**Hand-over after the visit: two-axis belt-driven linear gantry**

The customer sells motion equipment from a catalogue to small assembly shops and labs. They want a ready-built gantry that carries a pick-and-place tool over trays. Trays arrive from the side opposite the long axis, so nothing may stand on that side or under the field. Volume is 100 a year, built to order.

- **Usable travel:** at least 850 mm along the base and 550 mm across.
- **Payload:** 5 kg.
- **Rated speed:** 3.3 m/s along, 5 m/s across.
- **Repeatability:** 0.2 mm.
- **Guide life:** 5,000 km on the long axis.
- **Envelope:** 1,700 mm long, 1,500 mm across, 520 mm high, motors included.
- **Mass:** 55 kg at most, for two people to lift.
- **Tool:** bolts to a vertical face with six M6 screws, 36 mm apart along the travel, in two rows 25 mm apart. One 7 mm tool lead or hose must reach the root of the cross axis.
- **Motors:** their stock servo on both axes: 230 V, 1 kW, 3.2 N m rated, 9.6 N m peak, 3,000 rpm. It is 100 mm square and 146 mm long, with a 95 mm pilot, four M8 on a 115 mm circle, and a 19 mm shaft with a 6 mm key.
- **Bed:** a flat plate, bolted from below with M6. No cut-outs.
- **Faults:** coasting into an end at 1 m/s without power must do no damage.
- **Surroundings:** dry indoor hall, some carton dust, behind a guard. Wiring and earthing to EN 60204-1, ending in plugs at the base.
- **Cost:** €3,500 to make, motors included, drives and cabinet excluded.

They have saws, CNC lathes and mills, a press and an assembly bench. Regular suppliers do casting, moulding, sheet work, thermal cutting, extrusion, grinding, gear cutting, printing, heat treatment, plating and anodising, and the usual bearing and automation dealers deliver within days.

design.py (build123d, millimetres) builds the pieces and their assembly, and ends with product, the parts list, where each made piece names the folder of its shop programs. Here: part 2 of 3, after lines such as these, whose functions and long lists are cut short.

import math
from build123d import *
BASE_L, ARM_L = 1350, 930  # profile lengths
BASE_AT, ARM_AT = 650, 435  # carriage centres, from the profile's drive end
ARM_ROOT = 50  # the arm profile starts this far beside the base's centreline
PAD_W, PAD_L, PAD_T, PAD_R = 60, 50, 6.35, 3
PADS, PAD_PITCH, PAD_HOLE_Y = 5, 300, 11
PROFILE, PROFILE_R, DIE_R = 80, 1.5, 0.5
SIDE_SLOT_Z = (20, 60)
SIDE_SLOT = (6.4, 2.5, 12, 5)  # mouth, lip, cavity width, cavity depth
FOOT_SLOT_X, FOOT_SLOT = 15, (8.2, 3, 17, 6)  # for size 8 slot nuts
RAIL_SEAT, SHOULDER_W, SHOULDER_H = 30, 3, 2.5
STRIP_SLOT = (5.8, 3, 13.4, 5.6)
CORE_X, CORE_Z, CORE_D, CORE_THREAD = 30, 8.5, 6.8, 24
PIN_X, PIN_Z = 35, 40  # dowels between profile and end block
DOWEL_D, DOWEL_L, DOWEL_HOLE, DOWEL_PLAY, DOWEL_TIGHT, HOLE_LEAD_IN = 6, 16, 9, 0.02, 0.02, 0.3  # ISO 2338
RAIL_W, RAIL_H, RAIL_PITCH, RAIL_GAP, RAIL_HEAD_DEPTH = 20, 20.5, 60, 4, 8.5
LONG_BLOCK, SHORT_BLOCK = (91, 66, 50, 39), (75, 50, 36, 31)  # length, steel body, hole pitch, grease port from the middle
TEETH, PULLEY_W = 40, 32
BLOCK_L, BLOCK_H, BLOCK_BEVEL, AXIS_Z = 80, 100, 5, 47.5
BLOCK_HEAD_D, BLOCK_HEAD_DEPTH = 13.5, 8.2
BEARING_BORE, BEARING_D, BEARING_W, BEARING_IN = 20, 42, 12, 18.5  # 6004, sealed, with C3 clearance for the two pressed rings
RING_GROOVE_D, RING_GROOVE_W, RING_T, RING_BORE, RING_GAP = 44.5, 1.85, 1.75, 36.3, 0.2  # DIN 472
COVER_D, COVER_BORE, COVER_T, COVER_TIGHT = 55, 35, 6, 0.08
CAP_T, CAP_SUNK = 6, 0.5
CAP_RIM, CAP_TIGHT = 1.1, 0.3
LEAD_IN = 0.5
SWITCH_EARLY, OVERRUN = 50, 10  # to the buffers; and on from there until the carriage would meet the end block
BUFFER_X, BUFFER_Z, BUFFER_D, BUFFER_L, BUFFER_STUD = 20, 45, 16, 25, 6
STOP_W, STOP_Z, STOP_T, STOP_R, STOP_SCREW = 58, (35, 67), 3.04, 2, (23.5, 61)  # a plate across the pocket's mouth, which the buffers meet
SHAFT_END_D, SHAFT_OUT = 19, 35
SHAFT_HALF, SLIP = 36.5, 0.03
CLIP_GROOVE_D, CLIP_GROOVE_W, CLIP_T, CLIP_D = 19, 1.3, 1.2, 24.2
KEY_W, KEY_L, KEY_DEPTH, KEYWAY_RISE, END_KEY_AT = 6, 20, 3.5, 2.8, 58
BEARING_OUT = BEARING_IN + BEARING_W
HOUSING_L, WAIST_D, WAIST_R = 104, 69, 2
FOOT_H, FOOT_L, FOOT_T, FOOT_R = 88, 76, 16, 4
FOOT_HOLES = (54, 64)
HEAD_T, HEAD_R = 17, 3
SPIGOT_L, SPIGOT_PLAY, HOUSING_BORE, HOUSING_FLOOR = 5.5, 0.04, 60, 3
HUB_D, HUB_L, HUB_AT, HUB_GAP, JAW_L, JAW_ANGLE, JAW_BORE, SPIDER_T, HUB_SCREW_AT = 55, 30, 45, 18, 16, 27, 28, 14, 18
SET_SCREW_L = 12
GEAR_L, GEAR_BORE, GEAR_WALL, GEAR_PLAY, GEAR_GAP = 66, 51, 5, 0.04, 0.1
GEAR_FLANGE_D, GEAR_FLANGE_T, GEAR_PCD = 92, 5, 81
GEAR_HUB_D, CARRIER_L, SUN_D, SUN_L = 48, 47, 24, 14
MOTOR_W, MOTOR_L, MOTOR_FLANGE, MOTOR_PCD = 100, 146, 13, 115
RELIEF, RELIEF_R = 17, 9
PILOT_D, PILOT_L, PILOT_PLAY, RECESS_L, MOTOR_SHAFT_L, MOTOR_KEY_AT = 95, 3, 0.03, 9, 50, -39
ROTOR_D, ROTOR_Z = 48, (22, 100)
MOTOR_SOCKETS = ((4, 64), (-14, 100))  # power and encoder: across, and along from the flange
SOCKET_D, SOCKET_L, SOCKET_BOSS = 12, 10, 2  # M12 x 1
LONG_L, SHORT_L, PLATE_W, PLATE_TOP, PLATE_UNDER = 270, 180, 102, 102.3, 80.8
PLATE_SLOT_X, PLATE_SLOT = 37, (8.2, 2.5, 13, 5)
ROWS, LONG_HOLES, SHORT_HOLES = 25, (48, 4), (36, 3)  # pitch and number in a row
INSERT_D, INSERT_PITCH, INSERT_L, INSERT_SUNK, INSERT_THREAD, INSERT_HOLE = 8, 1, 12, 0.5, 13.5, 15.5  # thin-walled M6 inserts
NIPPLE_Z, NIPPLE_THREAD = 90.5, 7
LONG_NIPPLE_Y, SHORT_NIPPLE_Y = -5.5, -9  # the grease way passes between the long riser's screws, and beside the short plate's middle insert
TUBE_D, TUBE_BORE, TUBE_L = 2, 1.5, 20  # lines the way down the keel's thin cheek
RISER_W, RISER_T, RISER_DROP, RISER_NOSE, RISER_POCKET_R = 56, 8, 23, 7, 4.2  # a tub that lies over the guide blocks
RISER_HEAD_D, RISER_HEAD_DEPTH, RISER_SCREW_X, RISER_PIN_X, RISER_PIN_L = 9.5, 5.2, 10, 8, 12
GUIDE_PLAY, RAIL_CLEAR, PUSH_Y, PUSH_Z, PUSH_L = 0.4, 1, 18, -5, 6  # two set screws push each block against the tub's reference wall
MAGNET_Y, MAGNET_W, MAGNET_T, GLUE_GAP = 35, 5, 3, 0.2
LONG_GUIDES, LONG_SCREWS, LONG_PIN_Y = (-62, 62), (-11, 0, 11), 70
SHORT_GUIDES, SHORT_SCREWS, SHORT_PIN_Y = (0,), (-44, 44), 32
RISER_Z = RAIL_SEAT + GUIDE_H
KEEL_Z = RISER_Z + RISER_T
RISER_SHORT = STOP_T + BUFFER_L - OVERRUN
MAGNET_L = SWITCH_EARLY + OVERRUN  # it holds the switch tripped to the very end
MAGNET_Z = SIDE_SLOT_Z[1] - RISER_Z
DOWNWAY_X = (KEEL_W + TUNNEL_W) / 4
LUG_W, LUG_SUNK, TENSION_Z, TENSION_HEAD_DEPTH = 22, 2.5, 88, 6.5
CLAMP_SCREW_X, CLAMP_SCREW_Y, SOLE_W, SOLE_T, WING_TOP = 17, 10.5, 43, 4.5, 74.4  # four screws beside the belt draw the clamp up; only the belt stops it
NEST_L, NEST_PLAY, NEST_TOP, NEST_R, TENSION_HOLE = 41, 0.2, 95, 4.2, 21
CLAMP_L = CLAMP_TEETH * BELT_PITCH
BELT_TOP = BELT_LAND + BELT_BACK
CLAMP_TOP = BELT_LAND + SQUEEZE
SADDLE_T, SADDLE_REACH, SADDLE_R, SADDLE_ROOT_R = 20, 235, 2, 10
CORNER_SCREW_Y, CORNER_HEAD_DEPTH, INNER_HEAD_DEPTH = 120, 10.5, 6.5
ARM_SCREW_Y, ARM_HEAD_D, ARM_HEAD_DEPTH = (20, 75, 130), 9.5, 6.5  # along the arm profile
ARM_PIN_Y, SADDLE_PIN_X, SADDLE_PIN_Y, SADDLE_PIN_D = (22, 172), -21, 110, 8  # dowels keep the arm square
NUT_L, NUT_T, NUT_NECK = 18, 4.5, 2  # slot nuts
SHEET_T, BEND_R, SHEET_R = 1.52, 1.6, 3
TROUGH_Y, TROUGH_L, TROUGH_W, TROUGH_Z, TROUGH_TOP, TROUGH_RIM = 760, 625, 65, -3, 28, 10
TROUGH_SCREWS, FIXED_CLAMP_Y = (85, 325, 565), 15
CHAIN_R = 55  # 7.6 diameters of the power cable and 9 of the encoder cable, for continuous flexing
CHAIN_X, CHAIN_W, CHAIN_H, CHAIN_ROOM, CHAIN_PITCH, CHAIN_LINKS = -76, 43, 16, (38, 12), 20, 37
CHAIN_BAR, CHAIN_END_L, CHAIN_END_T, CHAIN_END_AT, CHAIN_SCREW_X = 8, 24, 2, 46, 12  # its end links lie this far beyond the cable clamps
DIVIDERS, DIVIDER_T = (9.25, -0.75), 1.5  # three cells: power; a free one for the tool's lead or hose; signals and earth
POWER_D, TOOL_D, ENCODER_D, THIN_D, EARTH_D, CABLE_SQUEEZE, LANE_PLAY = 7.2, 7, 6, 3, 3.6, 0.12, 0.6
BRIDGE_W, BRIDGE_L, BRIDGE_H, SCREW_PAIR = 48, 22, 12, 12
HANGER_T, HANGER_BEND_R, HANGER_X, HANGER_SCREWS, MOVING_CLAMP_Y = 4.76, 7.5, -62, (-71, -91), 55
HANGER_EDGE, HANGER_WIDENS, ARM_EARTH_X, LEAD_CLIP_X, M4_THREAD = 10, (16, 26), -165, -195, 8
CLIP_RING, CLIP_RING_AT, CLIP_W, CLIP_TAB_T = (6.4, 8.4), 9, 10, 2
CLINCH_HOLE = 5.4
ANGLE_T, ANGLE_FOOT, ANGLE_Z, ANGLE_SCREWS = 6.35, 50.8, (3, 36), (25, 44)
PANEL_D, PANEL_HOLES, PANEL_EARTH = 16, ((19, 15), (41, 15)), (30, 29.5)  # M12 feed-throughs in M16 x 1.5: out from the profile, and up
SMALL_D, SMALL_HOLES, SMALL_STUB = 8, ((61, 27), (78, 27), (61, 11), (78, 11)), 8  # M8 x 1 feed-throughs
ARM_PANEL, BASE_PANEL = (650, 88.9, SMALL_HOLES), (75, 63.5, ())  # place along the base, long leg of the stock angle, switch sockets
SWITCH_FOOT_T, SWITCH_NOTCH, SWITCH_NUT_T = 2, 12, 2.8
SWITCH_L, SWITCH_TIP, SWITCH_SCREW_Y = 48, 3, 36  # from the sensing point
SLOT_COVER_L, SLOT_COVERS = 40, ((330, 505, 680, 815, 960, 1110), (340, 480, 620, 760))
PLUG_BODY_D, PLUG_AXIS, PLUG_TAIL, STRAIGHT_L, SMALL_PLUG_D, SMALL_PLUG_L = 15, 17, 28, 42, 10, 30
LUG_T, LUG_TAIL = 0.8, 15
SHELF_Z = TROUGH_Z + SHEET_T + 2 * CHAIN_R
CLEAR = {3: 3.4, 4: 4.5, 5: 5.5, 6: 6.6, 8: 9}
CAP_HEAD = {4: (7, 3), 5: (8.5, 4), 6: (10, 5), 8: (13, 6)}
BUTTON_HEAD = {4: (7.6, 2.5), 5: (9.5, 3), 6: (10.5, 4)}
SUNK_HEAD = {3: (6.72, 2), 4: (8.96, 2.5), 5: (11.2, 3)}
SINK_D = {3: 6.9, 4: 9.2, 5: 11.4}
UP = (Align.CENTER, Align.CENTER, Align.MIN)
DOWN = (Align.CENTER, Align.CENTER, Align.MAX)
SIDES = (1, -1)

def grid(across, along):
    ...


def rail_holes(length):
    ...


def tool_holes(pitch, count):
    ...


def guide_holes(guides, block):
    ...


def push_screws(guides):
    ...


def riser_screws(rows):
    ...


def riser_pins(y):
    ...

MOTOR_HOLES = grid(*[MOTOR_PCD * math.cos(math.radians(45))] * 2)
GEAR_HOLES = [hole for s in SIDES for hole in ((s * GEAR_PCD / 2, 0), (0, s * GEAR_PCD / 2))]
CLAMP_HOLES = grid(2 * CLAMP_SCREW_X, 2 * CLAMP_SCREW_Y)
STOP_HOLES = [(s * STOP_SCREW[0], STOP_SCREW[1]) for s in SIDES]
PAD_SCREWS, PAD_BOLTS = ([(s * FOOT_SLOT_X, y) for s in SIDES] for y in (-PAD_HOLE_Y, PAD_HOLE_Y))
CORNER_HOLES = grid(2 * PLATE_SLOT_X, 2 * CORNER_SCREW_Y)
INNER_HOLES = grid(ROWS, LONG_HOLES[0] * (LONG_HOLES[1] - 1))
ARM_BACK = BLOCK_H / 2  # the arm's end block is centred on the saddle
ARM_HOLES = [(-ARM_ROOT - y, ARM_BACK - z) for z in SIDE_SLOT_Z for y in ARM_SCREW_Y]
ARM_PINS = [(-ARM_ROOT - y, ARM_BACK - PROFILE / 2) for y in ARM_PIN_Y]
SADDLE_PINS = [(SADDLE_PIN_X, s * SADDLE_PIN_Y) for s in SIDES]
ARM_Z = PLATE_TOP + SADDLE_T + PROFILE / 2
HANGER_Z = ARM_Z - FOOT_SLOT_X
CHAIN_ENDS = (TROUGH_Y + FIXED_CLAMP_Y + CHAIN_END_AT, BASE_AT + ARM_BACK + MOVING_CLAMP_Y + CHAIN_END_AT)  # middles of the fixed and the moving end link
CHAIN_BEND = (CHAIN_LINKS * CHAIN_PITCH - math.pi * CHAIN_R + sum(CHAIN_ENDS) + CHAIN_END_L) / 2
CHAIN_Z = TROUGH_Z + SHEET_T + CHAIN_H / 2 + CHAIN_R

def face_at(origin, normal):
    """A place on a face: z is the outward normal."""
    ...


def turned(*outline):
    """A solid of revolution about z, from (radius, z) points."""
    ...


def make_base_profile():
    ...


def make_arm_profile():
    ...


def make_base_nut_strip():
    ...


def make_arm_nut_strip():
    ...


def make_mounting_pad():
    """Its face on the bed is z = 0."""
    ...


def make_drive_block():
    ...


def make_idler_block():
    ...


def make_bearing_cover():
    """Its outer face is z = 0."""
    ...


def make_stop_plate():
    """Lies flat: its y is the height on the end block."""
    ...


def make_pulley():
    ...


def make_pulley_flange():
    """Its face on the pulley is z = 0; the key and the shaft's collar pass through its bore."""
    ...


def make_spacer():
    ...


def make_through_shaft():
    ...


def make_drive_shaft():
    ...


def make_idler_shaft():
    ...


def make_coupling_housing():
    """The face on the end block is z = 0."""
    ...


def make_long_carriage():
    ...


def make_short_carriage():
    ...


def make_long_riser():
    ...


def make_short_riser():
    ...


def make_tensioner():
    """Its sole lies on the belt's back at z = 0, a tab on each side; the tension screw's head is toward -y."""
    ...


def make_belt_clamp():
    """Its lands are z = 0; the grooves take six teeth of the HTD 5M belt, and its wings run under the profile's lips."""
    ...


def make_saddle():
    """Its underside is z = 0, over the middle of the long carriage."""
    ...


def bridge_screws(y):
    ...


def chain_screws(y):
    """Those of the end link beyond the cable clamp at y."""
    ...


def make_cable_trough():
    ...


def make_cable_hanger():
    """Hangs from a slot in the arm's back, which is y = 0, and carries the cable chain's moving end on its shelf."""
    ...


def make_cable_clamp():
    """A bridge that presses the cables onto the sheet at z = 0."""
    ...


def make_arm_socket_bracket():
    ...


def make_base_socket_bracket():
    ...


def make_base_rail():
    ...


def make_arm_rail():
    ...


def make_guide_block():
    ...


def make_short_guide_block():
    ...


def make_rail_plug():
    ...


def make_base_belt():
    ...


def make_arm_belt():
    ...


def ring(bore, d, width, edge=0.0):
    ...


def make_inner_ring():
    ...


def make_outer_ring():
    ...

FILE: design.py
def make_circlip():
    with BuildPart() as clip:
        with BuildSketch():
            Circle(CLIP_D / 2)
            with Locations(*[(s * 2.8, CLIP_GROOVE_D / 2 + 1.8) for s in SIDES]):
                Circle(2.1)
                Circle(1, mode=Mode.SUBTRACT)
            Circle(CLIP_GROOVE_D / 2, mode=Mode.SUBTRACT)
            Rectangle(2, CLIP_D, align=(Align.CENTER, Align.MIN), mode=Mode.SUBTRACT)
        extrude(amount=CLIP_T)
    return clip.part


def make_retaining_ring():
    with BuildPart() as clip:
        with BuildSketch():
            Circle(RING_GROOVE_D / 2)
            Circle(RING_BORE / 2, mode=Mode.SUBTRACT)
            with Locations(*[(s * 5, RING_BORE / 2) for s in SIDES]):
                Circle(2.9)
                Circle(1.25, mode=Mode.SUBTRACT)
            Rectangle(5, RING_GROOVE_D, align=(Align.CENTER, Align.MIN), mode=Mode.SUBTRACT)
        extrude(amount=RING_T)
    return clip.part


def make_sealing_cap():
    r = (COVER_BORE + CAP_TIGHT) / 2
    return turned((0, 0), (r, 0), (r, -CAP_T), (r - CAP_RIM, -CAP_T), (r - CAP_RIM, -1.5), (0, -1.5))


def make_shaft_seal():
    r, lip = (COVER_BORE + CAP_TIGHT) / 2, SHAFT_END_D / 2
    return turned((lip + 1, 0), (r, 0), (r, -CAP_T), (r - CAP_RIM, -CAP_T), (r - CAP_RIM, -1.5), (lip + 2, -1.5), (lip, -2), (lip, -1.5))


def make_key():
    """Its underside is y = 0."""
    with BuildPart() as key:
        with BuildSketch(Plane.XZ):
            SlotOverall(KEY_L, KEY_W, rotation=90)
        extrude(amount=-KEY_W)
    return key.part


def make_buffer():
    r = BUFFER_D / 2
    return turned((0, -BUFFER_STUD), (5 / 2, -BUFFER_STUD), (5 / 2, 0), (r, 0), (r, BUFFER_L - 1), (r - 1, BUFFER_L), (0, BUFFER_L))


def sector(angle, inner, outer):
    half = math.radians(angle / 2)
    with BuildSketch() as shape:
        Circle(outer / 2)
        Circle(inner / 2, mode=Mode.SUBTRACT)
        Polygon((0, 0), (outer, -outer * math.tan(half)), (outer, outer * math.tan(half)), align=None, mode=Mode.INTERSECT)
    return shape.sketch


def keyed_bore(depth):
    """From z = 0 up, with the hole of the set screw on its key."""
    with BuildPart() as bore:
        Cylinder((SHAFT_END_D + 0.02) / 2, depth, align=UP)
        Box(KEY_W + SLIP, SHAFT_END_D / 2 + KEYWAY_RISE, depth, align=(Align.CENTER, Align.MIN, Align.MIN))
        with Locations(face_at((0, 0, HUB_SCREW_AT), (0, 1, 0))):
            Cylinder(5 / 2, HUB_D / 2, align=UP)
    return bore.part


def make_coupling_hub():
    with BuildPart() as hub:
        Cylinder(HUB_D / 2, HUB_L, align=UP)
        with BuildSketch(Plane.XY.offset(HUB_L)):
            with PolarLocations(0, 4, 22.5):
                add(sector(JAW_ANGLE, JAW_BORE, HUB_D))
        extrude(amount=JAW_L)
        add(keyed_bore(HUB_L), mode=Mode.SUBTRACT)
    return hub.part


def make_gearbox_case():
    """The ring gear; the underside of its flange is z = 0."""
    r, bore, seal, flange, c = (HOUSING_BORE - GEAR_PLAY) / 2, GEAR_BORE / 2, (GEAR_HUB_D + GEAR_GAP) / 2, GEAR_FLANGE_D / 2, LEAD_IN
    with BuildPart() as case:
        add(turned((seal, -GEAR_L), (r - c, -GEAR_L), (r, c - GEAR_L), (r, 0), (flange, 0), (flange, GEAR_FLANGE_T), (bore, GEAR_FLANGE_T), (bore, GEAR_WALL - GEAR_L), (seal, GEAR_WALL - GEAR_L)))
        with Locations(*[(x, y, GEAR_FLANGE_T) for x, y in GEAR_HOLES]):
            CounterSinkHole(CLEAR[4] / 2, SINK_D[4] / 2, GEAR_FLANGE_T, 90)
    return case.part


def make_gearbox_output():
    """The planet carrier, on its hub for the pulley's shaft."""
    with BuildPart() as carrier:
        Cylinder(GEAR_HUB_D / 2, HUB_L, align=UP)
        with Locations((0, 0, CARRIER_L)):
            Cylinder((GEAR_BORE - GEAR_GAP) / 2, CARRIER_L - HUB_L, align=DOWN)
            Hole((SUN_D + GEAR_GAP) / 2, SUN_L)
        add(keyed_bore(HUB_L + 1), mode=Mode.SUBTRACT)
    return carrier.part


def make_gearbox_input():
    """The sun pinion, on its hub for the motor's shaft."""
    with BuildPart() as sun:
        Cylinder(GEAR_HUB_D / 2, HUB_L, align=UP)
        Cylinder(SUN_D / 2, HUB_L + SUN_L, align=UP)
        chamfer(sun.edges().sort_by(Axis.Z)[-1], LEAD_IN)
        add(keyed_bore(HUB_L - 0.5), mode=Mode.SUBTRACT)
    return sun.part


def make_spider():
    with BuildPart() as spider:
        with BuildSketch():
            Circle(JAW_BORE / 2 - 0.5)
            with PolarLocations(0, 8):
                add(sector(45 - JAW_ANGLE, JAW_BORE - 4, HUB_D - 1))
            Circle(SHAFT_END_D / 2 + 0.5, mode=Mode.SUBTRACT)
        extrude(amount=SPIDER_T / 2, both=True)
        with PolarLocations((HUB_D + JAW_BORE) / 4, 8):
            Cylinder(2, HUB_GAP)
    return spider.part


def make_motor_case():
    """The flange's face is z = 0; the sockets face +y."""
    with BuildPart() as case:
        with BuildSketch():
            RectangleRounded(MOTOR_W, MOTOR_W, HEAD_R)
            with Locations(*MOTOR_HOLES):
                Circle(CLEAR[8] / 2, mode=Mode.SUBTRACT)
        extrude(amount=MOTOR_FLANGE)
        with BuildSketch(Plane.XY.offset(MOTOR_FLANGE)):
            Rectangle(MOTOR_W, MOTOR_W)
            with GridLocations(MOTOR_W, MOTOR_W, 2, 2):
                RectangleRounded(2 * RELIEF, 2 * RELIEF, RELIEF_R, mode=Mode.SUBTRACT)
        extrude(amount=MOTOR_L - MOTOR_FLANGE)
        Cylinder(PILOT_D / 2, PILOT_L, align=DOWN)
        with Locations(*[face_at((x, MOTOR_W / 2, z), (0, 1, 0)) for x, z in MOTOR_SOCKETS]):
            Cylinder(SOCKET_D / 2 + SOCKET_BOSS, SOCKET_BOSS, align=UP)
            Cylinder(SOCKET_D / 2, SOCKET_L, align=UP)
        journal, room = SHAFT_END_D / 2 + 0.05, ROTOR_D / 2 + 0.5
        add(turned((0, -PILOT_L), (journal, -PILOT_L), (journal, ROTOR_Z[0] - 0.5), (room, ROTOR_Z[0] - 0.5), (room, ROTOR_Z[1] + 0.5),
                   (journal, ROTOR_Z[1] + 0.5), (journal, MOTOR_L - 15), (0, MOTOR_L - 15)), mode=Mode.SUBTRACT)
    return case.part


def make_motor_rotor():
    with BuildPart() as rotor:
        with Locations((0, 0, -MOTOR_SHAFT_L)):
            Cylinder(SHAFT_END_D / 2, MOTOR_SHAFT_L + MOTOR_L - 16, align=UP)
        chamfer(rotor.edges().sort_by(Axis.Z)[0], LEAD_IN)
        with Locations((0, 0, ROTOR_Z[0])):
            Cylinder(ROTOR_D / 2, ROTOR_Z[1] - ROTOR_Z[0], align=UP)
        with BuildSketch(Plane.XZ.offset(-SHAFT_END_D / 2)):
            with Locations((0, MOTOR_KEY_AT)):
                SlotOverall(KEY_L, KEY_W, rotation=90)
        extrude(amount=KEY_DEPTH, mode=Mode.SUBTRACT)
    return rotor.part


def hex_socket(key, top, depth):
    with BuildPart() as socket:
        with BuildSketch(Plane.XY.offset(top)):
            RegularPolygon(key / 2, 6, major_radius=False)
        extrude(amount=-depth)
    return socket.part


def cap_screw(d, length):
    head, key = CAP_HEAD[d]
    with BuildPart() as screw:
        add(turned((0, -length), (d / 2 - 0.5, -length), (d / 2, 0.5 - length), (d / 2, 0), (head / 2, 0), (head / 2, 0.9 * d), (head / 2 - 0.1 * d, d), (0, d)))
        add(hex_socket(key, d, 0.55 * d), mode=Mode.SUBTRACT)
    return screw.part


def sunk_screw(d, length):
    """ISO 10642."""
    head, key = SUNK_HEAD[d]
    with BuildPart() as screw:
        add(turned((0, -length), (0.4 * d, -length), (d / 2, 0.1 * d - length), (d / 2, (d - head) / 2), (head / 2, 0), (0, 0)))
        add(hex_socket(key, 0, 0.44 * d), mode=Mode.SUBTRACT)
    return screw.part


def button_screw(d, length):
    """ISO 7380."""
    (head, key), high = BUTTON_HEAD[d], 0.55 * d
    with BuildPart() as screw:
        with BuildSketch(Plane.XZ):
            with BuildLine():
                Polyline((0.42 * d, high), (0, high), (0, -length), (0.4 * d, -length), (d / 2, 0.1 * d - length), (d / 2, 0), (head / 2, 0), (head / 2, 0.08 * d))
                RadiusArc((0.42 * d, high), (head / 2, 0.08 * d), d)
            make_face()
        revolve(axis=Axis.Z)
        add(hex_socket(key, high, 0.35 * d), mode=Mode.SUBTRACT)
    return screw.part


def set_screw(d, length):
    with BuildPart() as screw:
        add(turned((0, -length), (d / 2 - 0.6, -length), (d / 2, 0.6 - length), (d / 2, 0), (0, 0)))
        add(hex_socket(d / 2, 0, 0.9 * d), mode=Mode.SUBTRACT)
    return screw.part


def dowel(d, length=DOWEL_L):
    with BuildPart() as pin:
        Cylinder(d / 2, length, align=UP)
        chamfer(pin.edges().filter_by(GeomType.CIRCLE), d / 10)
    return pin.part


def make_insert():
    return ring(6, INSERT_D, INSERT_L)


def make_grease_tube():
    return ring(TUBE_BORE, TUBE_D, TUBE_L)


def make_magnet():
    with BuildPart() as magnet:
        Box(MAGNET_W, MAGNET_L, MAGNET_T, align=UP)
    return magnet.part


def make_grease_nipple():
    """DIN 3405 A, M6."""
    with BuildPart() as nipple:
        with BuildSketch():
            RegularPolygon(7 / 2, 6, major_radius=False)
        extrude(amount=3)
        Cylinder(6 / 2, NIPPLE_THREAD - 1, align=DOWN)
        with Locations((0, 0, 3)):
            CounterSinkHole(1, 2.5, counter_sink_angle=120)
    return nipple.part


def make_switch():
    """Drops through a side slot's mouth; z = 0 is the underside of the lips. It senses at y = 0, and its lead leaves toward -y."""
    mouth, lip, width, depth = SIDE_SLOT
    with BuildPart() as switch:
        with Locations((0, SWITCH_TIP - SWITCH_L / 2, -depth)):
            Box(mouth - 0.1, SWITCH_L, depth + lip - 0.3, align=UP)
        with Locations((0, -SWITCH_SCREW_Y, SWITCH_FOOT_T - depth)):
            Box(mouth, SWITCH_NOTCH, depth + lip, align=UP, mode=Mode.SUBTRACT)
    return switch.part


def make_switch_nut():
    """Drops through the mouth and turns a quarter under the lips, z = 0; its screw presses the switch onto the slot's floor."""
    mouth, lip, width, depth = SIDE_SLOT
    with BuildPart() as nut:
        with BuildSketch():
            Circle(width / 2 - 0.6)
            Rectangle(width, mouth - 0.4, mode=Mode.INTERSECT)
        extrude(amount=-SWITCH_NUT_T)
        Cylinder(mouth / 2 - 0.3, NUT_NECK, align=UP)
        Hole(3 / 2)
    return nut.part


def make_slot_cover():
    """A soft strip that keeps a lead in its side slot; z = 0 is the underside of the lips."""
    side, lip = SIDE_SLOT[0] / 2, SIDE_SLOT[1]
    with BuildPart() as strip:
        with BuildSketch(Plane.XZ):
            half = [(side, lip), (side, 0), (side + 0.6, 0), (side - 0.4, -1.5), (side - 1, -1.5), (side - 1, lip - 1)]
            Polygon(*[(-x, z) for x, z in half], *half[::-1], align=None)
        extrude(amount=SLOT_COVER_L / 2, both=True)
    return strip.part


def make_lead_clip():
    """A P-clip on z = 0; the leads run along x, toward +y from its screw."""
    with BuildPart() as clip:
        with Locations((0, CLIP_RING_AT / 2 - CLIP_W / 4)):
            Box(CLIP_W, CLIP_RING_AT + CLIP_W / 2, CLIP_TAB_T, align=UP)
        Hole(CLEAR[4] / 2)
        with Locations(face_at((0, CLIP_RING_AT, CLIP_RING[1] / 2 + 0.1), (1, 0, 0))):
            Cylinder(CLIP_RING[1] / 2, CLIP_W)
            Hole(CLIP_RING[0] / 2)
    return clip.part


def make_cable_chain():
    """The centre of its bend is the origin; the fixed run lies below, the moving one above."""
    fixed, moving = (y - CHAIN_BEND for y in CHAIN_ENDS)
    with BuildLine(Plane.YZ) as path:
        Line((fixed + CHAIN_END_L / 2, -CHAIN_R), (0, -CHAIN_R))
        CenterArc((0, 0), CHAIN_R, -90, 180)
        Line((0, CHAIN_R), (moving + CHAIN_END_L / 2, CHAIN_R))
    links, (room_w, room_h) = Wire(path.edges()), CHAIN_ROOM
    with BuildPart() as chain:
        with BuildSketch(Plane.XZ.offset(-fixed - CHAIN_END_L / 2)):
            with Locations((0, -CHAIN_R)):
                Rectangle(CHAIN_W, CHAIN_H)
                Rectangle(room_w, room_h, mode=Mode.SUBTRACT)
                with Locations(*[(x, 0) for x in DIVIDERS]):
                    Rectangle(DIVIDER_T, room_h)
        sweep(path=links)
        places = [(k + 0.5) / CHAIN_LINKS for k in range(CHAIN_LINKS)]
        with Locations(*[Plane(links @ t, x_dir=(1, 0, 0), z_dir=links % t) for t in places]):
            Box(room_w, CHAIN_H + 2, CHAIN_PITCH - CHAIN_BAR, mode=Mode.SUBTRACT)
        with Locations((0, fixed, -CHAIN_R - CHAIN_H / 2), (0, moving, CHAIN_R - CHAIN_H / 2)):
            Box(CHAIN_W, CHAIN_END_L, CHAIN_H, align=UP)
            with Locations((0, 0, CHAIN_END_T)):
                Box(room_w, CHAIN_END_L, CHAIN_H, align=UP, mode=Mode.SUBTRACT)
            with GridLocations(2 * CHAIN_SCREW_X, 0, 2, 1):
                Cylinder(CLEAR[4] / 2, CHAIN_END_T, align=UP, mode=Mode.SUBTRACT)
    return chain.part


def angled_plug(pins=False):
    """An angled M12 plug along z; its lead leaves toward +y. With pins it screws into its socket, and else onto it."""
    with BuildPart() as plug:
        Cylinder(PLUG_BODY_D / 2, PLUG_AXIS - SOCKET_BOSS + PLUG_BODY_D / 2, align=UP)
        fillet(plug.edges().sort_by(Axis.Z)[-1], 1)
        with Locations(face_at((0, 0, PLUG_AXIS - SOCKET_BOSS), (0, 1, 0))):
            Cylinder(PLUG_BODY_D / 2 - 2, PLUG_TAIL, align=UP)
        if pins:
            Cylinder(SOCKET_D / 2, SMALL_STUB, align=DOWN)
        else:
            Cylinder(SOCKET_D / 2, SMALL_STUB + 1, align=UP, mode=Mode.SUBTRACT)
    return plug.part


def straight_plug(d, length, socket_d, pins=False):
    """Its mouth is z = 0; its lead leaves toward +z."""
    r, mouth, end = d / 2, socket_d / 2, -SMALL_STUB if pins else SMALL_STUB + 1
    return turned((mouth, 0), (r, 0), (r, 0.7 * length), (0.6 * r, length), (0, length), (0, end), (mouth, end))


def feed_through(flats, thread_d, thread_l, socket_d, shrouded=False):
    """A socket on each side of a panel, whose outer face is z = 0. Shrouded: pins toward the supply, and sleeves toward the motor."""
    with BuildPart() as socket:
        with BuildSketch():
            RegularPolygon(flats / 2, 6, major_radius=False, rotation=30)
        extrude(amount=4)
        Cylinder(thread_d / 2, thread_l, align=DOWN)
        with Locations((0, 0, -thread_l)):
            if shrouded:
                Cylinder(socket_d / 2, SMALL_STUB + 1, align=UP, mode=Mode.SUBTRACT)
            else:
                Cylinder(socket_d / 2, SMALL_STUB, align=DOWN)
        Cylinder(socket_d / 2, SOCKET_L + 4, align=UP)
        with Locations((0, 0, SOCKET_L + 4)):
            Hole(socket_d / 2 - 1.5, SOCKET_L - 2)
    return socket.part


def make_earth_lug():
    """A ring terminal; its wire leaves toward +x."""
    with BuildPart() as lug:
        with BuildSketch():
            Circle(4)
            Rectangle(LUG_TAIL, 4, align=(Align.MIN, Align.CENTER))
            Circle(4.3 / 2, mode=Mode.SUBTRACT)
        extrude(amount=LUG_T)
        with Locations(face_at((LUG_TAIL, 0, 2.3), (1, 0, 0))):
            Cylinder(2.2, LUG_TAIL / 2, align=DOWN)
    return lug.part


def make_clinch_nut():
    return turned((2, -0.9), (CLINCH_HOLE / 2, -0.9), (CLINCH_HOLE / 2, 0), (3.95, 0), (3.95, 2), (2, 2))


def slot_nut(slot, *holes):
    """The face under the slot's lips is z = 0; its neck stands in the mouth. holes: (thread, y)."""
    (mouth, lip, width, depth), length = slot, NUT_L + holes[-1][1] - holes[0][1]
    with BuildPart() as nut:
        Box(width - 0.6, length, NUT_T, align=DOWN)
        chamfer(nut.edges().filter_by(Axis.Y), 0.5)
        Box(mouth - 0.3, length, NUT_NECK, align=UP)
        for d, y in holes:
            with Locations((0, y)):
                Hole(d / 2)
    return nut.part


if __name__ == "__main__":
    # Where the modules, their ends, carriages and shafts lie: the base module first, then the arm
    base = Pos(0, 0, PAD_T)
    arm = base * Location(Plane((-ARM_ROOT, BASE_AT + ARM_BACK, ARM_Z), x_dir=(0, 0, 1), z_dir=(0, -1, 0)))
    modules, lengths, plates, centres = (base, arm), (BASE_L, ARM_L), (LONG_L, SHORT_L), (BASE_AT, ARM_AT)
    half_turn, flip = Rot(0, 0, 180), Rot(0, 180, 0)
    ends = [m * at for m, length in zip(modules, lengths) for at in (Location(), Pos(0, length, 0) * half_turn)]
    axles = [end * Pos(0, -BLOCK_L / 2, AXIS_Z) * Rot(0, 90, 0) for end in ends]
    sides = [axle * at for axle in axles for at in (Location(), flip)]
    drives = axles[::2]
    covered = [side for k, side in enumerate(sides) if k % 4]
    housings = [axle * Pos(0, 0, PROFILE / 2) for axle in drives]
    motors = [at * Pos(0, 0, HOUSING_L) for at in housings]
    cases = [motors[0], motors[1] * Rot(0, 0, -90)]
    hubs = [axle * at for axle in drives for at in (Pos(0, 0, HUB_AT), Pos(0, 0, HUB_AT + 2 * HUB_L + HUB_GAP) * flip)]
    gearbox = motors[0] * Pos(0, 0, -RECESS_L)
    carriages = [m * Pos(0, at, 0) for m, at in zip(modules, centres)]
    noses = [c * turn * Pos(0, -plate / 2, 0) for c, plate in zip(carriages, plates) for turn in (Location(), half_turn)]
    clamps = [nose * Pos(0, LUG_SUNK + CLAMP_L / 2, 0) for nose in noses]
    guides = [c * Pos(0, y, RAIL_SEAT) * Rot(0, 0, 180 * (y < 0)) for c, ys in zip(carriages, (LONG_GUIDES, SHORT_GUIDES)) for y in ys]
    rail_seats = [m * Pos(0, y, RAIL_SEAT + RAIL_H) for m, length in zip(modules, lengths) for y in rail_holes(length)]
    saddle = carriages[0] * Pos(0, 0, PLATE_TOP)
    toward_drive, toward_idler, outward = Rot(90, 0, 0), Rot(-90, 0, 0), Rot(0, -90, 0)
    guide_seats = [c * Pos(x, y, KEEL_Z - RISER_HEAD_DEPTH) for c, places, size in zip(carriages, (LONG_GUIDES, SHORT_GUIDES), (LONG_BLOCK, SHORT_BLOCK)) for x, y in guide_holes(places, size)]
    pads = [base * Pos(0, BASE_L / 2 + (k - (PADS - 1) / 2) * PAD_PITCH, 0) for k in range(PADS)]
    sink = {d: (SINK_D[d] - SUNK_HEAD[d][0]) / 2 for d in SINK_D}  # how far a countersunk head lies under the face

    def travel(k):
        """From buffer to buffer, measured from the place as drawn."""
        stop = plates[k] / 2 + OVERRUN
        return [stop - centres[k], lengths[k] - stop - centres[k]]

    def in_slot(module, y, z, turn=0):
        """Under the lips of a side slot on a module's -x side."""
        return module * Pos(SIDE_SLOT[1] - PROFILE / 2, y, z) * outward * Rot(0, 0, turn)

    switch_y = [[at + MAGNET_Y + end + s * (SWITCH_EARLY - MAGNET_L / 2) for end, s in zip(travel(k), SIDES)] for k, at in enumerate(centres)]
    switches = [in_slot(m, y, SIDE_SLOT_Z[1], turn) for m, ys in zip(modules, switch_y) for y, turn in zip(ys, (180, 0))]
    switch_seats = [at * Pos(0, -SWITCH_SCREW_Y, 0) for at in switches]
    slot_covers = [in_slot(m, y, SIDE_SLOT_Z[1]) for m, ys in zip(modules, SLOT_COVERS) for y in ys]
    trough = base * Pos(0, TROUGH_Y, 0)
    hanger = carriages[0] * Pos(0, ARM_BACK, 0)
    floors = [trough * Pos(0, FIXED_CLAMP_Y, TROUGH_Z + SHEET_T), hanger * Pos(0, MOVING_CLAMP_Y, SHELF_Z)]
    bridge_seats, chain_seats = ([at * Pos(x, y, 0) for at in floors for x, y in screws(0)] for screws in (bridge_screws, chain_screws))
    panels = [base * Pos(0, y, 0) * turn * Pos(-PROFILE / 2, 0, 0) for y, turn in ((BASE_PANEL[0], half_turn), (ARM_PANEL[0], Location()))]
    sockets = [at * Pos(-x, 0, z) * toward_drive for at in panels for x, z in PANEL_HOLES]
    small_sockets = [panels[1] * Pos(-x, 0, z) * toward_drive for x, z in SMALL_HOLES]
    backs, small_backs = ([at * Pos(0, 0, -depth) * flip for at in places] for places, depth in ((sockets, SOCKET_L), (small_sockets, SMALL_STUB)))
    plugs = [at * Pos(x, MOTOR_W / 2 + SOCKET_BOSS, z) * toward_idler for at in cases for x, z in MOTOR_SOCKETS] + [at * Rot(0, 0, -45) for at in backs[:2]]
    lead_clip = saddle * Pos(LEAD_CLIP_X, ARM_BACK, SADDLE_T / 2) * toward_idler
    panel_seats = [at * Pos(0, y, SIDE_SLOT_Z[0]) * outward for at in panels for y in ANGLE_SCREWS]
    trough_seats = [trough * Pos(-PROFILE / 2, y, SIDE_SLOT_Z[0]) * outward for y in TROUGH_SCREWS]
    earths = [*[at * Pos(-PANEL_EARTH[0], ANGLE_T, PANEL_EARTH[1]) * toward_idler * half_turn for at in panels], saddle * Pos(ARM_EARTH_X, ARM_BACK, SADDLE_T / 2) * toward_idler]

    drive_block, idler_block, cover, pulley, flange, spacer = make_drive_block(), make_idler_block(), make_bearing_cover(), make_pulley(), make_pulley_flange(), make_spacer()
    idler_shaft, housing, tensioner, belt_clamp = make_idler_shaft(), make_coupling_housing(), make_tensioner(), make_belt_clamp()
    long_block, rail_plug, inner_ring, outer_ring, circlip = make_guide_block(), make_rail_plug(), make_inner_ring(), make_outer_ring(), make_circlip()
    cap, key, buffer, hub, case, rotor = make_sealing_cap(), make_key(), make_buffer(), make_coupling_hub(), make_motor_case(), make_motor_rotor()
    key_screw, push_screw, pin, big_pin, insert, magnet, nipple = set_screw(5, SET_SCREW_L), set_screw(4, PUSH_L), dowel(DOWEL_D), dowel(SADDLE_PIN_D), make_insert(), make_magnet(), make_grease_nipple()
    side_nut, plate_nut, foot_nut, pad_nut = slot_nut(SIDE_SLOT, (5, 0)), slot_nut(PLATE_SLOT, (6, 0)), slot_nut(FOOT_SLOT, (6, 0)), slot_nut(FOOT_SLOT, (5, -PAD_HOLE_Y), (6, PAD_HOLE_Y))
    grease_tube, pad, stop_plate, retaining_ring = make_grease_tube(), make_mounting_pad(), make_stop_plate(), make_retaining_ring()
    screw = {size: cap_screw(*size) for size in ((4, 6), (4, 16), (5, 10), (5, 20), (6, 16), (6, 25), (6, 45), (8, 25), (8, 90))}
    button = {size: button_screw(*size) for size in ((4, 6), (4, 10), (5, 8), (5, 12), (6, 12))}
    sunk = {size: sunk_screw(*size) for size in ((3, 16), (4, 12), (5, 12))}
    short_pin, switch, slot_cover, lug, bridge, clinch_nut = dowel(DOWEL_D, RISER_PIN_L), make_switch(), make_slot_cover(), make_earth_lug(), make_cable_clamp(), make_clinch_nut()
    switch_nut, switch_screw = make_switch_nut(), set_screw(3, SIDE_SLOT[3])
    plug, small_plug = angled_plug(), straight_plug(SMALL_PLUG_D, SMALL_PLUG_L, SMALL_D)
    power_socket, socket, small_socket = feed_through(18, PANEL_D, SOCKET_L, SOCKET_D, shrouded=True), feed_through(18, PANEL_D, SOCKET_L, SOCKET_D), feed_through(11, SMALL_D, SMALL_STUB, SMALL_D)

    assembly = Compound(children=[
        base * make_base_profile(),  # Base profile-1
        arm * make_arm_profile(),  # Arm profile-1
        *[at * Pos(0, 0, -PAD_T) * pad for at in pads],  # Mounting pad
        *[at * Pos(x, 0, FOOT_SLOT[1]) * flip * pad_nut for at in pads for x, y in PAD_SCREWS],  # Pad nut

        *[at * Pos(x, y, sink[5] - PAD_T) * flip * sunk[5, 12] for at in pads for x, y in PAD_SCREWS],  # Pad screw
        base * Pos(0, 0, RAIL_SEAT - STRIP_SLOT[1]) * make_base_nut_strip(),  # Base nut strip-1
        arm * Pos(0, 0, RAIL_SEAT - STRIP_SLOT[1]) * make_arm_nut_strip(),  # Arm nut strip-1
        base * Pos(0, 0, RAIL_SEAT) * make_base_rail(),  # Base rail-1
        arm * Pos(0, 0, RAIL_SEAT) * make_arm_rail(),  # Arm rail-1
        *[at * Pos(0, 0, -RAIL_HEAD_DEPTH) * screw[5, 20] for at in rail_seats],  # Rail screw
        *[at * rail_plug for at in rail_seats],  # Rail plug
        *[at * drive_block for at in ends[::2]],  # Drive block
        *[at * idler_block for at in ends[1::2]],  # Idler block
        *[at * Pos(s * CORE_X, BLOCK_HEAD_DEPTH - BLOCK_L, CORE_Z) * toward_drive * screw[8, 90] for at in ends for s in SIDES],  # Block screw
        *[at * Pos(s * PIN_X, DOWEL_L / 2, PIN_Z) * toward_drive * pin for at in ends for s in SIDES],  # Block dowel
        *[at * Pos(0, STOP_T, 0) * toward_drive * stop_plate for at in ends],  # Stop plate
        *[at * Pos(x, STOP_T, z) * toward_idler * button[4, 10] for at in ends for x, z in STOP_HOLES],  # Stop screw
        *[at * pulley for at in axles],  # Pulley
        *[at * Pos(0, 0, PULLEY_W / 2) * flange for at in sides],  # Pulley flange
        *[at * Pos(0, 0, -BEARING_IN) * spacer for at in axles],  # Spacer
        drives[0] * make_through_shaft(),  # Through shaft-1
        drives[1] * make_drive_shaft(),  # Drive shaft-1
        *[at * idler_shaft for at in axles[1::2]],  # Idler shaft
        *[at * Pos(0, BEARING_BORE / 2 - KEY_DEPTH, 0) * key for at in axles],  # Pulley key
        *[at * Pos(0, BEARING_BORE / 2 - KEY_DEPTH + KEY_W + SET_SCREW_L, 0) * toward_idler * key_screw for at in axles],  # Pulley screw
        *[at * Pos(0, 0, BEARING_IN) * inner_ring for at in sides],  # Bearing inner ring
        *[at * Pos(0, 0, BEARING_IN) * outer_ring for at in sides],  # Bearing outer ring
        *[at * Pos(0, 0, BEARING_OUT + CLIP_GROOVE_W - CLIP_T - 0.05) * circlip for at in sides],  # Circlip
        *[at * Pos(0, 0, BEARING_OUT + RING_GAP + RING_GROOVE_W - RING_T - 0.05) * retaining_ring for at in axles],  # Retaining ring
        *[at * Pos(0, 0, PROFILE / 2) * cover for at in covered],  # Bearing cover
        covered[0] * Pos(0, 0, PROFILE / 2 - CAP_SUNK) * make_shaft_seal(),  # Shaft seal-1
        *[at * Pos(0, 0, PROFILE / 2 - CAP_SUNK) * cap for at in covered[1:]],  # Sealing cap
        *[at * housing for at in housings],  # Coupling housing
        *[at * Pos(x, y, FOOT_T) * screw[6, 25] for at in housings for x, y in grid(*FOOT_HOLES)],  # Housing screw
        *[at * Pos(0, SHAFT_END_D / 2 - KEY_DEPTH, z) * key for at in drives for z in (END_KEY_AT, PROFILE / 2 + HOUSING_L + MOTOR_KEY_AT)],  # Coupling key
        gearbox * make_gearbox_case(),  # Gearbox case-1
        hubs[0] * make_gearbox_output(),  # Gearbox output-1
        hubs[1] * make_gearbox_input(),  # Gearbox input-1
        *[gearbox * Pos(x, y, GEAR_FLANGE_T - sink[4]) * sunk[4, 12] for x, y in GEAR_HOLES],  # Gearbox screw
        *[at * hub for at in hubs[2:]],  # Coupling hub
        *[at * Pos(0, SHAFT_END_D / 2 - KEY_DEPTH + KEY_W + SET_SCREW_L, HUB_SCREW_AT) * toward_idler * key_screw for at in hubs],  # Hub screw
        drives[1] * Pos(0, 0, HUB_AT + HUB_L + HUB_GAP / 2) * make_spider(),  # Coupling spider-1
        *[at * case for at in cases],  # Motor case
        *[at * rotor for at in motors],  # Motor rotor
        *[at * Pos(x, y, MOTOR_FLANGE) * screw[8, 25] for at in motors for x, y in MOTOR_HOLES],  # Motor screw
        base * make_base_belt(),  # Base belt-1
        arm * make_arm_belt(),  # Arm belt-1
        *[at * long_block for at in guides[:2]],  # Guide block
        guides[2] * make_short_guide_block(),  # Short guide block-1
        *[at * screw[5, 10] for at in guide_seats],  # Guide screw
        *[at * Pos(RISER_W / 2, y, RISER_Z + PUSH_Z) * Rot(0, 90, 0) * push_screw for at, places in zip(carriages, (LONG_GUIDES, SHORT_GUIDES)) for y in push_screws(places)],  # Push screw
        *[at * Pos(s * BUFFER_X, RISER_SHORT, BUFFER_Z) * toward_drive * buffer for at in noses for s in SIDES],  # Buffer
        carriages[0] * Pos(0, 0, RISER_Z) * make_long_riser(),  # Long riser-1
        carriages[1] * Pos(0, 0, RISER_Z) * make_short_riser(),  # Short riser-1
        carriages[0] * make_long_carriage(),  # Long carriage-1
        carriages[1] * make_short_carriage(),  # Short carriage-1
        *[at * Pos(x, y, RISER_Z + RISER_HEAD_DEPTH) * flip * screw[5, 10] for at, rows in zip(carriages, (LONG_SCREWS, SHORT_SCREWS)) for x, y in riser_screws(rows)],  # Riser screw
        *[at * Pos(x, y, KEEL_Z - RISER_PIN_L / 2) * short_pin for at, pin_y in zip(carriages, (LONG_PIN_Y, SHORT_PIN_Y)) for x, y in riser_pins(pin_y)],  # Riser dowel
        *[at * Pos(MAGNET_T - RISER_W / 2, MAGNET_Y, RISER_Z + MAGNET_Z) * outward * magnet for at in carriages],  # Magnet
        *[at * Pos(x, y, PLATE_TOP - INSERT_SUNK - INSERT_L) * insert for at, holes in zip(carriages, (LONG_HOLES, SHORT_HOLES)) for x, y in tool_holes(*holes)],  # Thread insert
        *[at * Pos(PLATE_W / 2, y, NIPPLE_Z) * Rot(0, 90, 0) * nipple for at, y in zip(carriages, (LONG_NIPPLE_Y, SHORT_NIPPLE_Y))],  # Grease nipple
        *[at * Pos(DOWNWAY_X, y, KEEL_Z) * grease_tube for at, y in zip(carriages, (LONG_NIPPLE_Y, SHORT_NIPPLE_Y))],  # Grease tube
        *[at * Pos(0, 0, BELT_TOP) * tensioner for at in clamps],  # Tensioner
        *[at * Pos(0, 0, CLAMP_TOP) * belt_clamp for at in clamps],  # Belt clamp
        *[at * Pos(x, y, BELT_TOP + SOLE_T - sink[3]) * sunk[3, 16] for at in clamps for x, y in CLAMP_HOLES],  # Clamp screw
        *[at * Pos(0, NEST_L + INSERT_SUNK + INSERT_L, TENSION_Z) * toward_drive * insert for at in noses],  # Locking insert
        *[at * Pos(0, LUG_SUNK + TENSION_HEAD_DEPTH, TENSION_Z) * toward_drive * screw[6, 45] for at in noses],  # Tension screw
        saddle * make_saddle(),  # Saddle-1
        *[saddle * Pos(x, y, -DOWEL_L / 2) * big_pin for x, y in SADDLE_PINS],  # Saddle dowel
        *[saddle * Pos(x, y, -PLATE_SLOT[1]) * plate_nut for x, y in CORNER_HOLES],  # Carriage nut
        *[saddle * Pos(x, y, SADDLE_T - CORNER_HEAD_DEPTH) * screw[6, 16] for x, y in CORNER_HOLES],  # Corner screw
        *[saddle * Pos(x, y, SADDLE_T - INNER_HEAD_DEPTH) * screw[6, 25] for x, y in INNER_HOLES],  # Saddle screw
        *[saddle * Pos(x, y, SADDLE_T - DOWEL_L / 2) * big_pin for x, y in ARM_PINS],  # Arm dowel
        *[saddle * Pos(x, y, SADDLE_T + SIDE_SLOT[1]) * flip * Rot(0, 0, 90) * side_nut for x, y in ARM_HOLES],  # Arm nut
        *[saddle * Pos(x, y, ARM_HEAD_DEPTH) * flip * screw[5, 20] for x, y in ARM_HOLES],  # Arm screw
        *[at * switch for at in switches],  # Limit switch
        *[at * switch_nut for at in switch_seats],  # Switch nut
        *[at * Pos(0, 0, SWITCH_FOOT_T) * switch_screw for at in switch_seats],  # Switch screw
        *[at * slot_cover for at in slot_covers],  # Slot cover
        *[at * plug for at in plugs[:4:2]],  # Power plug
        plugs[4] * angled_plug(pins=True),  # Power pin plug-1
        *[at * plug for at in plugs[1::2]],  # Encoder plug
        trough * make_cable_trough(),  # Cable trough-1
        hanger * make_cable_hanger(),  # Cable hanger-1
        *[at * Pos(CHAIN_X, 0, 0) * bridge for at in floors],  # Cable clamp
        *[at * Pos(0, 0, -SHEET_T) * flip * clinch_nut for at in bridge_seats[:2] + chain_seats[:2]],  # Clinch nut
        *[at * Pos(0, 0, BRIDGE_H) * screw[4, 16] for at in bridge_seats],  # Cable clamp screw
        base * Pos(CHAIN_X, CHAIN_BEND, CHAIN_Z) * make_cable_chain(),  # Cable chain-1
        *[at * Pos(0, 0, CHAIN_END_T) * button[4, 6] for at in chain_seats],  # Chain screw
        lead_clip * make_lead_clip(),  # Lead clip-1
        lead_clip * Pos(0, 0, CLIP_TAB_T) * button[4, 6],  # Lead clip screw-1
        *[arm * Pos(HANGER_Z - ARM_Z, -x - ARM_ROOT, FOOT_SLOT[1]) * flip * foot_nut for x in HANGER_SCREWS],  # Hanger nut
        *[hanger * Pos(x, HANGER_T, HANGER_Z) * toward_idler * button[6, 12] for x in HANGER_SCREWS],  # Hanger screw
        panels[0] * make_base_socket_bracket(),  # Base socket bracket-1
        panels[1] * make_arm_socket_bracket(),  # Arm socket bracket-1
        *[at * Pos(0, 0, -SIDE_SLOT[1]) * side_nut for at in panel_seats + trough_seats],  # Side nut
        *[at * Pos(0, 0, ANGLE_T) * button[5, 12] for at in panel_seats],  # Bracket screw
        *[at * Pos(0, 0, SHEET_T) * button[5, 8] for at in trough_seats],  # Trough screw
        *[at * power_socket for at in sockets[::2]],  # Power socket
        *[at * socket for at in sockets[1::2]],  # Encoder socket
        *[at * small_socket for at in small_sockets],  # Switch socket
        backs[2] * straight_plug(PLUG_BODY_D, STRAIGHT_L, SOCKET_D, pins=True),  # Straight power plug-1
        backs[3] * straight_plug(PLUG_BODY_D, STRAIGHT_L, SOCKET_D),  # Straight encoder plug-1
        *[at * small_plug for at in small_backs],  # Switch plug
        *[at * lug for at in earths],  # Earth lug
        *[at * Pos(0, 0, LUG_T) * screw[4, 6] for at in earths],  # Earth screw
    ])

    def copies(name, first, count=1):
        return [f"{name}-{first + k}" for k in range(count)]

    def share(name, k, count, other=None):
        """The k-th set of count copies; other: the size of the second set, if it differs."""
        return copies(name, 1 + k * count, other if k and other else count)

    def way(at, x=0, y=0, z=0):
        return [round(v, 6) for v in (at * Pos(x, y, z)).position - at.position]

    def point(at, x=0, y=0, z=0):
        return [round(v, 3) for v in (at * Pos(x, y, z)).position]

    def put(names, at, direction, travel):
        return {"put": names if isinstance(names, list) else [names], "from": way(at, *direction), "travel": travel}

    def thread(male, d, pitch, start, end):
        return {"male": male, "d": d, "pitch": pitch, "from": list(start), "to": list(end)}

    X, Y, Z, NX, NY, NZ = (1, 0, 0), (0, 1, 0), (0, 0, 1), (-1, 0, 0), (0, -1, 0), (0, 0, -1)
    MODULE, SIZE, AXIS = ("Base", "Arm"), ("Long", "Short"), ("x", "y")
    SHAFTS = ("Through shaft-1", "Idler shaft-1", "Drive shaft-1", "Idler shaft-2")
    BLOCKS = ("Drive block-1", "Idler block-1", "Drive block-2", "Idler block-2")
    COVERS = {k: f"Bearing cover-{n + 1}" for n, k in enumerate(k for k in range(len(sides)) if k % 4)}
    CAPS = dict(zip(COVERS, ["Shaft seal-1", *copies("Sealing cap", 1, 5)]))
    RAIL_SCREWS = [len(rail_holes(length)) for length in lengths]

    GUIDES = (copies("Guide block", 1, 2), ["Short guide block-1"])
    MOTOR_HUBS = ("Gearbox input-1", "Coupling hub-2")

    def axle_copies(e):
        return [SHAFTS[e], *[f"{name}-{e + 1}" for name in ("Pulley", "Pulley key", "Pulley screw", "Spacer")], *[c for name in ("Pulley flange", "Bearing inner ring", "Circlip") for c in share(name, e, 2)]]

    def rotor_copies(k):
        return [f"Motor rotor-{k + 1}", f"Coupling key-{2 * k + 2}", MOTOR_HUBS[k], f"Hub screw-{2 * k + 2}"]

    def carriage_copies(k):
        return [f"{SIZE[k]} carriage-1", f"{SIZE[k]} riser-1", f"Magnet-{k + 1}", f"Grease nipple-{k + 1}", f"Grease tube-{k + 1}", *GUIDES[k], *share("Guide screw", k, 8, 4),
                *share("Push screw", k, 4, 2), *share("Buffer", k, 4), *share("Riser screw", k, 6, 4), *share("Thread insert", k, 8, 6), *share("Clamp screw", k, 8),
                *[c for name in ("Riser dowel", "Tensioner", "Belt clamp", "Locking insert", "Tension screw") for c in share(name, k, 2)]]

    def body_copies(k):
        return [*[f"{MODULE[k]} {name}-1" for name in ("profile", "nut strip", "rail", "belt")], *[f"{name}-{k + 1}" for name in ("Drive block", "Idler block", "Coupling housing", "Motor case", "Power plug", "Encoder plug")],
                *[c for name in ("Limit switch", "Switch nut", "Switch screw", "Stop plate", "Retaining ring") for c in share(name, k, 2)], *share("Slot cover", k, *map(len, SLOT_COVERS)),
                *share("Rail screw", k, *RAIL_SCREWS), *share("Rail plug", k, *RAIL_SCREWS),
                *[c for name in ("Block screw", "Block dowel", "Stop screw", "Bearing outer ring", "Housing screw", "Motor screw") for c in share(name, k, 4)],
                *[c for side in COVERS if side // 4 == k for c in (COVERS[side], CAPS[side])]]

    def end_steps(e):
        """The far bearing goes in to its lip; the pulley is set on it; the shaft, with its own bearing, is pressed through both until its collar stops."""
        at, name, near, far = ends[e], BLOCKS[e].lower(), 2 * e + 1, 2 * e + 2
        wheel = [{"put": [f"Pulley-{e + 1}"]}, put(f"Pulley flange-{near}", at, X, 10), put(f"Pulley flange-{far}", at, NX, 10), put(f"Spacer-{e + 1}", at, NX, 10)]
        shaft = [{"put": [SHAFTS[e]]}, put([f"Bearing inner ring-{near}", f"Bearing outer ring-{near}"], at, X, 60), put(f"Circlip-{near}", at, X, 45), put(f"Pulley key-{e + 1}", at, Y, 10)]
        steps = [{"put": [BLOCKS[e]]}, put([f"Bearing inner ring-{far}", f"Bearing outer ring-{far}"], at, X, 75), {"group": f"pulley {e + 1}", "steps": wheel}, put(f"@pulley {e + 1}", at, Y, BLOCK_L),
                 {"group": f"shaft {e + 1}", "steps": shaft}, put(f"@shaft {e + 1}", at, X, 120), put(f"Retaining ring-{e + 1}", at, X, 45), put(f"Circlip-{far}", at, NX, 45), put(f"Pulley screw-{e + 1}", at, Y, 30)]
        steps += [put(names[k], sides[k], Z, 45) for k in (2 * e, 2 * e + 1) if k in COVERS for names in (COVERS, CAPS)]
        steps += [put(f"Stop plate-{e + 1}", at, Y, 10), put(share("Stop screw", e, 2), at, Y, 15)]
        return [{"group": name, "steps": steps}, put("@" + name, at, NY, 30), put(share("Block screw", e, 2), at, NY, 100)]

    def carriage_steps(k):
        at, pair = modules[k], (2 * k, 2 * k + 1)
        plate = [{"put": [f"{SIZE[k]} carriage-1"]}, put(share("Thread insert", k, 8, 6), at, Z, 15), put(f"Grease nipple-{k + 1}", at, X, 10), put(f"Grease tube-{k + 1}", at, NZ, 25),
                 *[put(f"Locking insert-{n + 1}", noses[n], NY, 55) for n in pair]]
        steps = [{"put": [f"{SIZE[k]} riser-1"]}, put(share("Riser dowel", k, 2), at, Z, 15), put(f"Magnet-{k + 1}", at, NX, 10), put(GUIDES[k], at, NZ, 30),
                 put(share("Push screw", k, 4, 2), at, X, 10), put(share("Guide screw", k, 8, 4), at, Z, 30), *[put(share("Buffer", n, 2), noses[n], NY, 10) for n in pair],
                 {"group": f"{AXIS[k]} plate", "steps": plate}, put(f"@{AXIS[k]} plate", at, Z, 15), put(share("Riser screw", k, 6, 4), at, NZ, 55)]
        steps = [{"group": f"{AXIS[k]} carriage", "steps": steps}, put(f"@{AXIS[k]} carriage", at, NY, centres[k] + plates[k] / 2 + 2 * OVERRUN)]
        for n, run in zip(pair, (centres[k], lengths[k] - centres[k])):
            jaws = [{"put": [f"Belt clamp-{n + 1}"]}, put(f"Tensioner-{n + 1}", at, Z, 15), put(share("Clamp screw", n, 4), at, Z, 25)]
            steps += [{"group": f"clamp {n + 1}", "steps": jaws}, put(f"@clamp {n + 1}", noses[n], NY, run)]
        return steps

    def belt_steps(k):
        """The clamps' screws are still slack. With the carriage rolled off it, each clamp takes its end of the belt and is screwed shut from above."""
        return [{"put": [f"{MODULE[k]} belt-1"], "in_place": "threaded"}, *[put(f"Tension screw-{n + 1}", noses[n], NY, 55) for n in (2 * k, 2 * k + 1)]]

    def motor_steps(k):
        at, name = modules[k], f"{AXIS[k]} motor"
        steps = [{"put": [f"Motor case-{k + 1}", f"Motor rotor-{k + 1}"]}, put(f"Coupling key-{2 * k + 2}", at, Y, 10), put(MOTOR_HUBS[k], at, NX, 40), put(f"Hub screw-{2 * k + 2}", at, Y, 20)]
        if k:
            steps, inside = [*steps, put("Coupling spider-1", at, NX, 20)], [put("Coupling hub-1", at, X, 105)]
        else:
            inside = [put(["Gearbox case-1", "Gearbox output-1"], at, X, 105), put(copies("Gearbox screw", 1, 4), at, X, 25)]
        return [put(f"Coupling key-{2 * k + 1}", at, Y, 10), put(f"Coupling housing-{k + 1}", at, X, 45), put(share("Housing screw", k, 4), at, X, 115), *inside, put(f"Hub screw-{2 * k + 1}", at, Y, 30),
                {"group": name, "steps": steps}, put("@" + name, at, X, 75), put(share("Motor screw", k, 4), at, X, 160), put([f"Power plug-{k + 1}", f"Encoder plug-{k + 1}"], cases[k], Y, 15)]

    def module_steps(k, slot_steps):
        at = modules[k]
        dowels = [put(share("Block dowel", e, 2), ends[e], NY, 15) for e in (2 * k, 2 * k + 1)] + [put(copies("Arm dowel", 1, 2), at, NX, 20)] * k
        return [{"put": [f"{MODULE[k]} profile-1"]}, *dowels, put(f"{MODULE[k]} nut strip-1", at, NY, lengths[k] + 10), put(f"{MODULE[k]} rail-1", at, Z, 55),
                put(share("Rail screw", k, *RAIL_SCREWS), at, Z, 60), put(share("Rail plug", k, *RAIL_SCREWS), at, Z, 40),
                *carriage_steps(k), put(share("Limit switch", k, 2), at, NX, 10),
                *[{**put(f"Switch nut-{n + 1}", at, NX, 10), "turn": {"at": point(switch_seats[n]), "axis": way(at, *NX), "angle": 90}} for n in (2 * k, 2 * k + 1)], put(share("Switch screw", k, 2), at, NX, 10),
                *slot_steps, *end_steps(2 * k), *end_steps(2 * k + 1), *belt_steps(k), *motor_steps(k)]

    def wiring_steps():
        steps = []
        for k, panel in enumerate(panels):
            name, fitted = f"{MODULE[k]} socket bracket", [f"Power socket-{k + 1}", f"Encoder socket-{k + 1}", *copies("Switch socket", 1, 4 * k)]
            parts = [{"put": [name + "-1"]}, *[put(c, panel, NY, 25) for c in fitted], put(f"Earth lug-{k + 1}", panel, Y, 12), put(f"Earth screw-{k + 1}", panel, Y, 12)]
            steps += [{"group": name.lower(), "steps": parts}, put("@" + name.lower(), panel, NX, 10), put(share("Bracket screw", k, 2), panel, NX, 20)]
        steps += [put(["Power pin plug-1", "Encoder plug-3"], panels[0], Y, 12), put(["Straight power plug-1", "Straight encoder plug-1", *copies("Switch plug", 1, 4)], panels[1], Y, 12),
                  {"group": "trough", "steps": [{"put": ["Cable trough-1"]}, put(copies("Clinch nut", 1, 4), base, NZ, 5)]}, put("@trough", base, NX, 10),
                  put(copies("Trough screw", 1, 3), base, NX, 20), put("Cable clamp-1", base, Z, 15), put(share("Cable clamp screw", 0, 2), base, Z, 20),
                  put("Cable hanger-1", base, Y, 10), put(copies("Hanger screw", 1, 2), base, Y, 20)]
        # the chain's fixed end is screwed down while it lies straight; it is then rolled back onto the shelf
        steps += [{"put": ["Cable chain-1"], "path": [[0, 0, 12], [-90, 0, 0]]}, put(copies("Chain screw", 1, 4), base, Z, 12),
                  put("Cable clamp-2", base, Z, 15), put(share("Cable clamp screw", 1, 2), base, Z, 20)]
        steps += [put(share("Slot cover", k, *map(len, SLOT_COVERS)), at, NX, 10) for k, at in enumerate(modules)]
        return steps + [put(c, base, Y, 12) for c in ("Earth lug-3", "Earth screw-3", "Lead clip-1", "Lead clip screw-1")]

    # Cables: every point lies on a body, with the way in which the cable runs there
    def on(body, at, place, direction):
        return [body, point(at, *place), way(at, *direction)]

    def at_plug(body, n, s=1):
        return on(body, plugs[n], (0, PLUG_TAIL, PLUG_AXIS - SOCKET_BOSS), (0, s, 0))

    def from_switch(body, n):
        return on(body, switches[n], (0, SWITCH_TIP - SWITCH_L, -SIDE_SLOT[3] / 2), NY)

    def into_plug(at, length):
        return [on("base", at, (0, 0, length + run), NZ) for run in (6, 0)]

    def at_lug(body, n, s):
        return on(body, earths[n], (LUG_TAIL, 0, 2.3), (s, 0, 0))

    def through_chain(x, d, across):
        """Through the clamp on the hanger, the chain and the clamp in the trough. x: its lane in the clamps; across: its place in the chain."""
        x, inside = CHAIN_X + x, CHAIN_X + across
        end = [(x, -BRIDGE_L / 2, d / 2), (x, BRIDGE_L / 2, d / 2), (inside, CHAIN_END_AT - CHAIN_END_L / 3, CHAIN_H / 2), (inside, CHAIN_END_AT + CHAIN_END_L, CHAIN_H / 2)]
        bend = [on("base", base, (inside, CHAIN_BEND + CHAIN_R * c, CHAIN_Z + CHAIN_R * s), (0, s, -c)) for c, s in [(math.sin(k * math.pi / 4), math.cos(k * math.pi / 4)) for k in range(5)]]
        return [*[on("arm", floors[1], p, Y) for p in end], *bend, *[on("base", floors[0], p, NY) for p in end[::-1]]]

    def arm_motor_lead(n, x, d, across):
        drop = HANGER_T + 9
        return [at_plug("arm", n), on("arm", hanger, (CHAIN_X + x, drop, ARM_Z + 60), NZ), on("arm", hanger, (CHAIN_X + x, drop, SHELF_Z + MOVING_CLAMP_Y - BRIDGE_L / 2 - drop + d / 2), NZ),
                *through_chain(x, d, across), *into_plug(backs[n], STRAIGHT_L)]

    def onto_shelf(x, rise):
        """Where a lead from the saddle's tongue begins its quarter turn into its lane x."""
        side = -BRIDGE_W / 2 - BRIDGE_L / 2
        return on("arm", floors[1], (CHAIN_X + side, side - x - BRIDGE_L / 2, rise), X)

    def arm_switch_lead(n, x, across):
        """Along the slot, out of its mouth, under the arm, and along the back of the saddle's tongue."""
        inside, under, s = SIDE_SLOT[1] + SIDE_SLOT[3] / 2 - PROFILE / 2, -PROFILE / 2 - THIN_D, SIDES[n - 2]
        leave, lay = switch_y[1][0] + 112, s * THIN_D / 2
        return [from_switch("arm", n), on("arm", arm, (inside, leave - s * 45, SIDE_SLOT_Z[1]), (0, s, 0)), on("arm", arm, (under, leave - s * 16, SIDE_SLOT_Z[1]), (0, s, 0)),
                on("arm", arm, (under, leave - s * 2, SIDE_SLOT_Z[1] - 14), NZ), on("arm", arm, (under, leave - s * 2, 20), NZ),
                *[on("arm", lead_clip, (run, CLIP_RING_AT, CLIP_RING[1] / 2 - lay), X) for run in (-2 * CLIP_W, CLIP_W)],
                onto_shelf(x, THIN_D), *through_chain(x, THIN_D, across), *into_plug(small_backs[n], SMALL_PLUG_L)]

    def base_switch_lead(n):
        """Along the slot, out of its mouth, down the profile's side, and out under the hanger's way."""
        inside, outside, s = SIDE_SLOT[1] + SIDE_SLOT[3] / 2 - PROFILE / 2, -PROFILE / 2 - THIN_D / 2, SIDES[n]
        leave, (x, z) = TROUGH_Y - 16 - s * 2, SMALL_HOLES[n]
        return [from_switch("base", n), on("base", base, (inside, leave - s * 40, SIDE_SLOT_Z[1]), (0, s, 0)), on("base", base, (outside, leave - s * 14, SIDE_SLOT_Z[1]), (0, s, 0)),
                on("base", base, (outside, leave, z + 14), NZ), on("base", base, (outside - 14, leave, z), NX), on("base", base, (-x - 10, leave, z), NX), *into_plug(small_backs[n], SMALL_PLUG_L)]
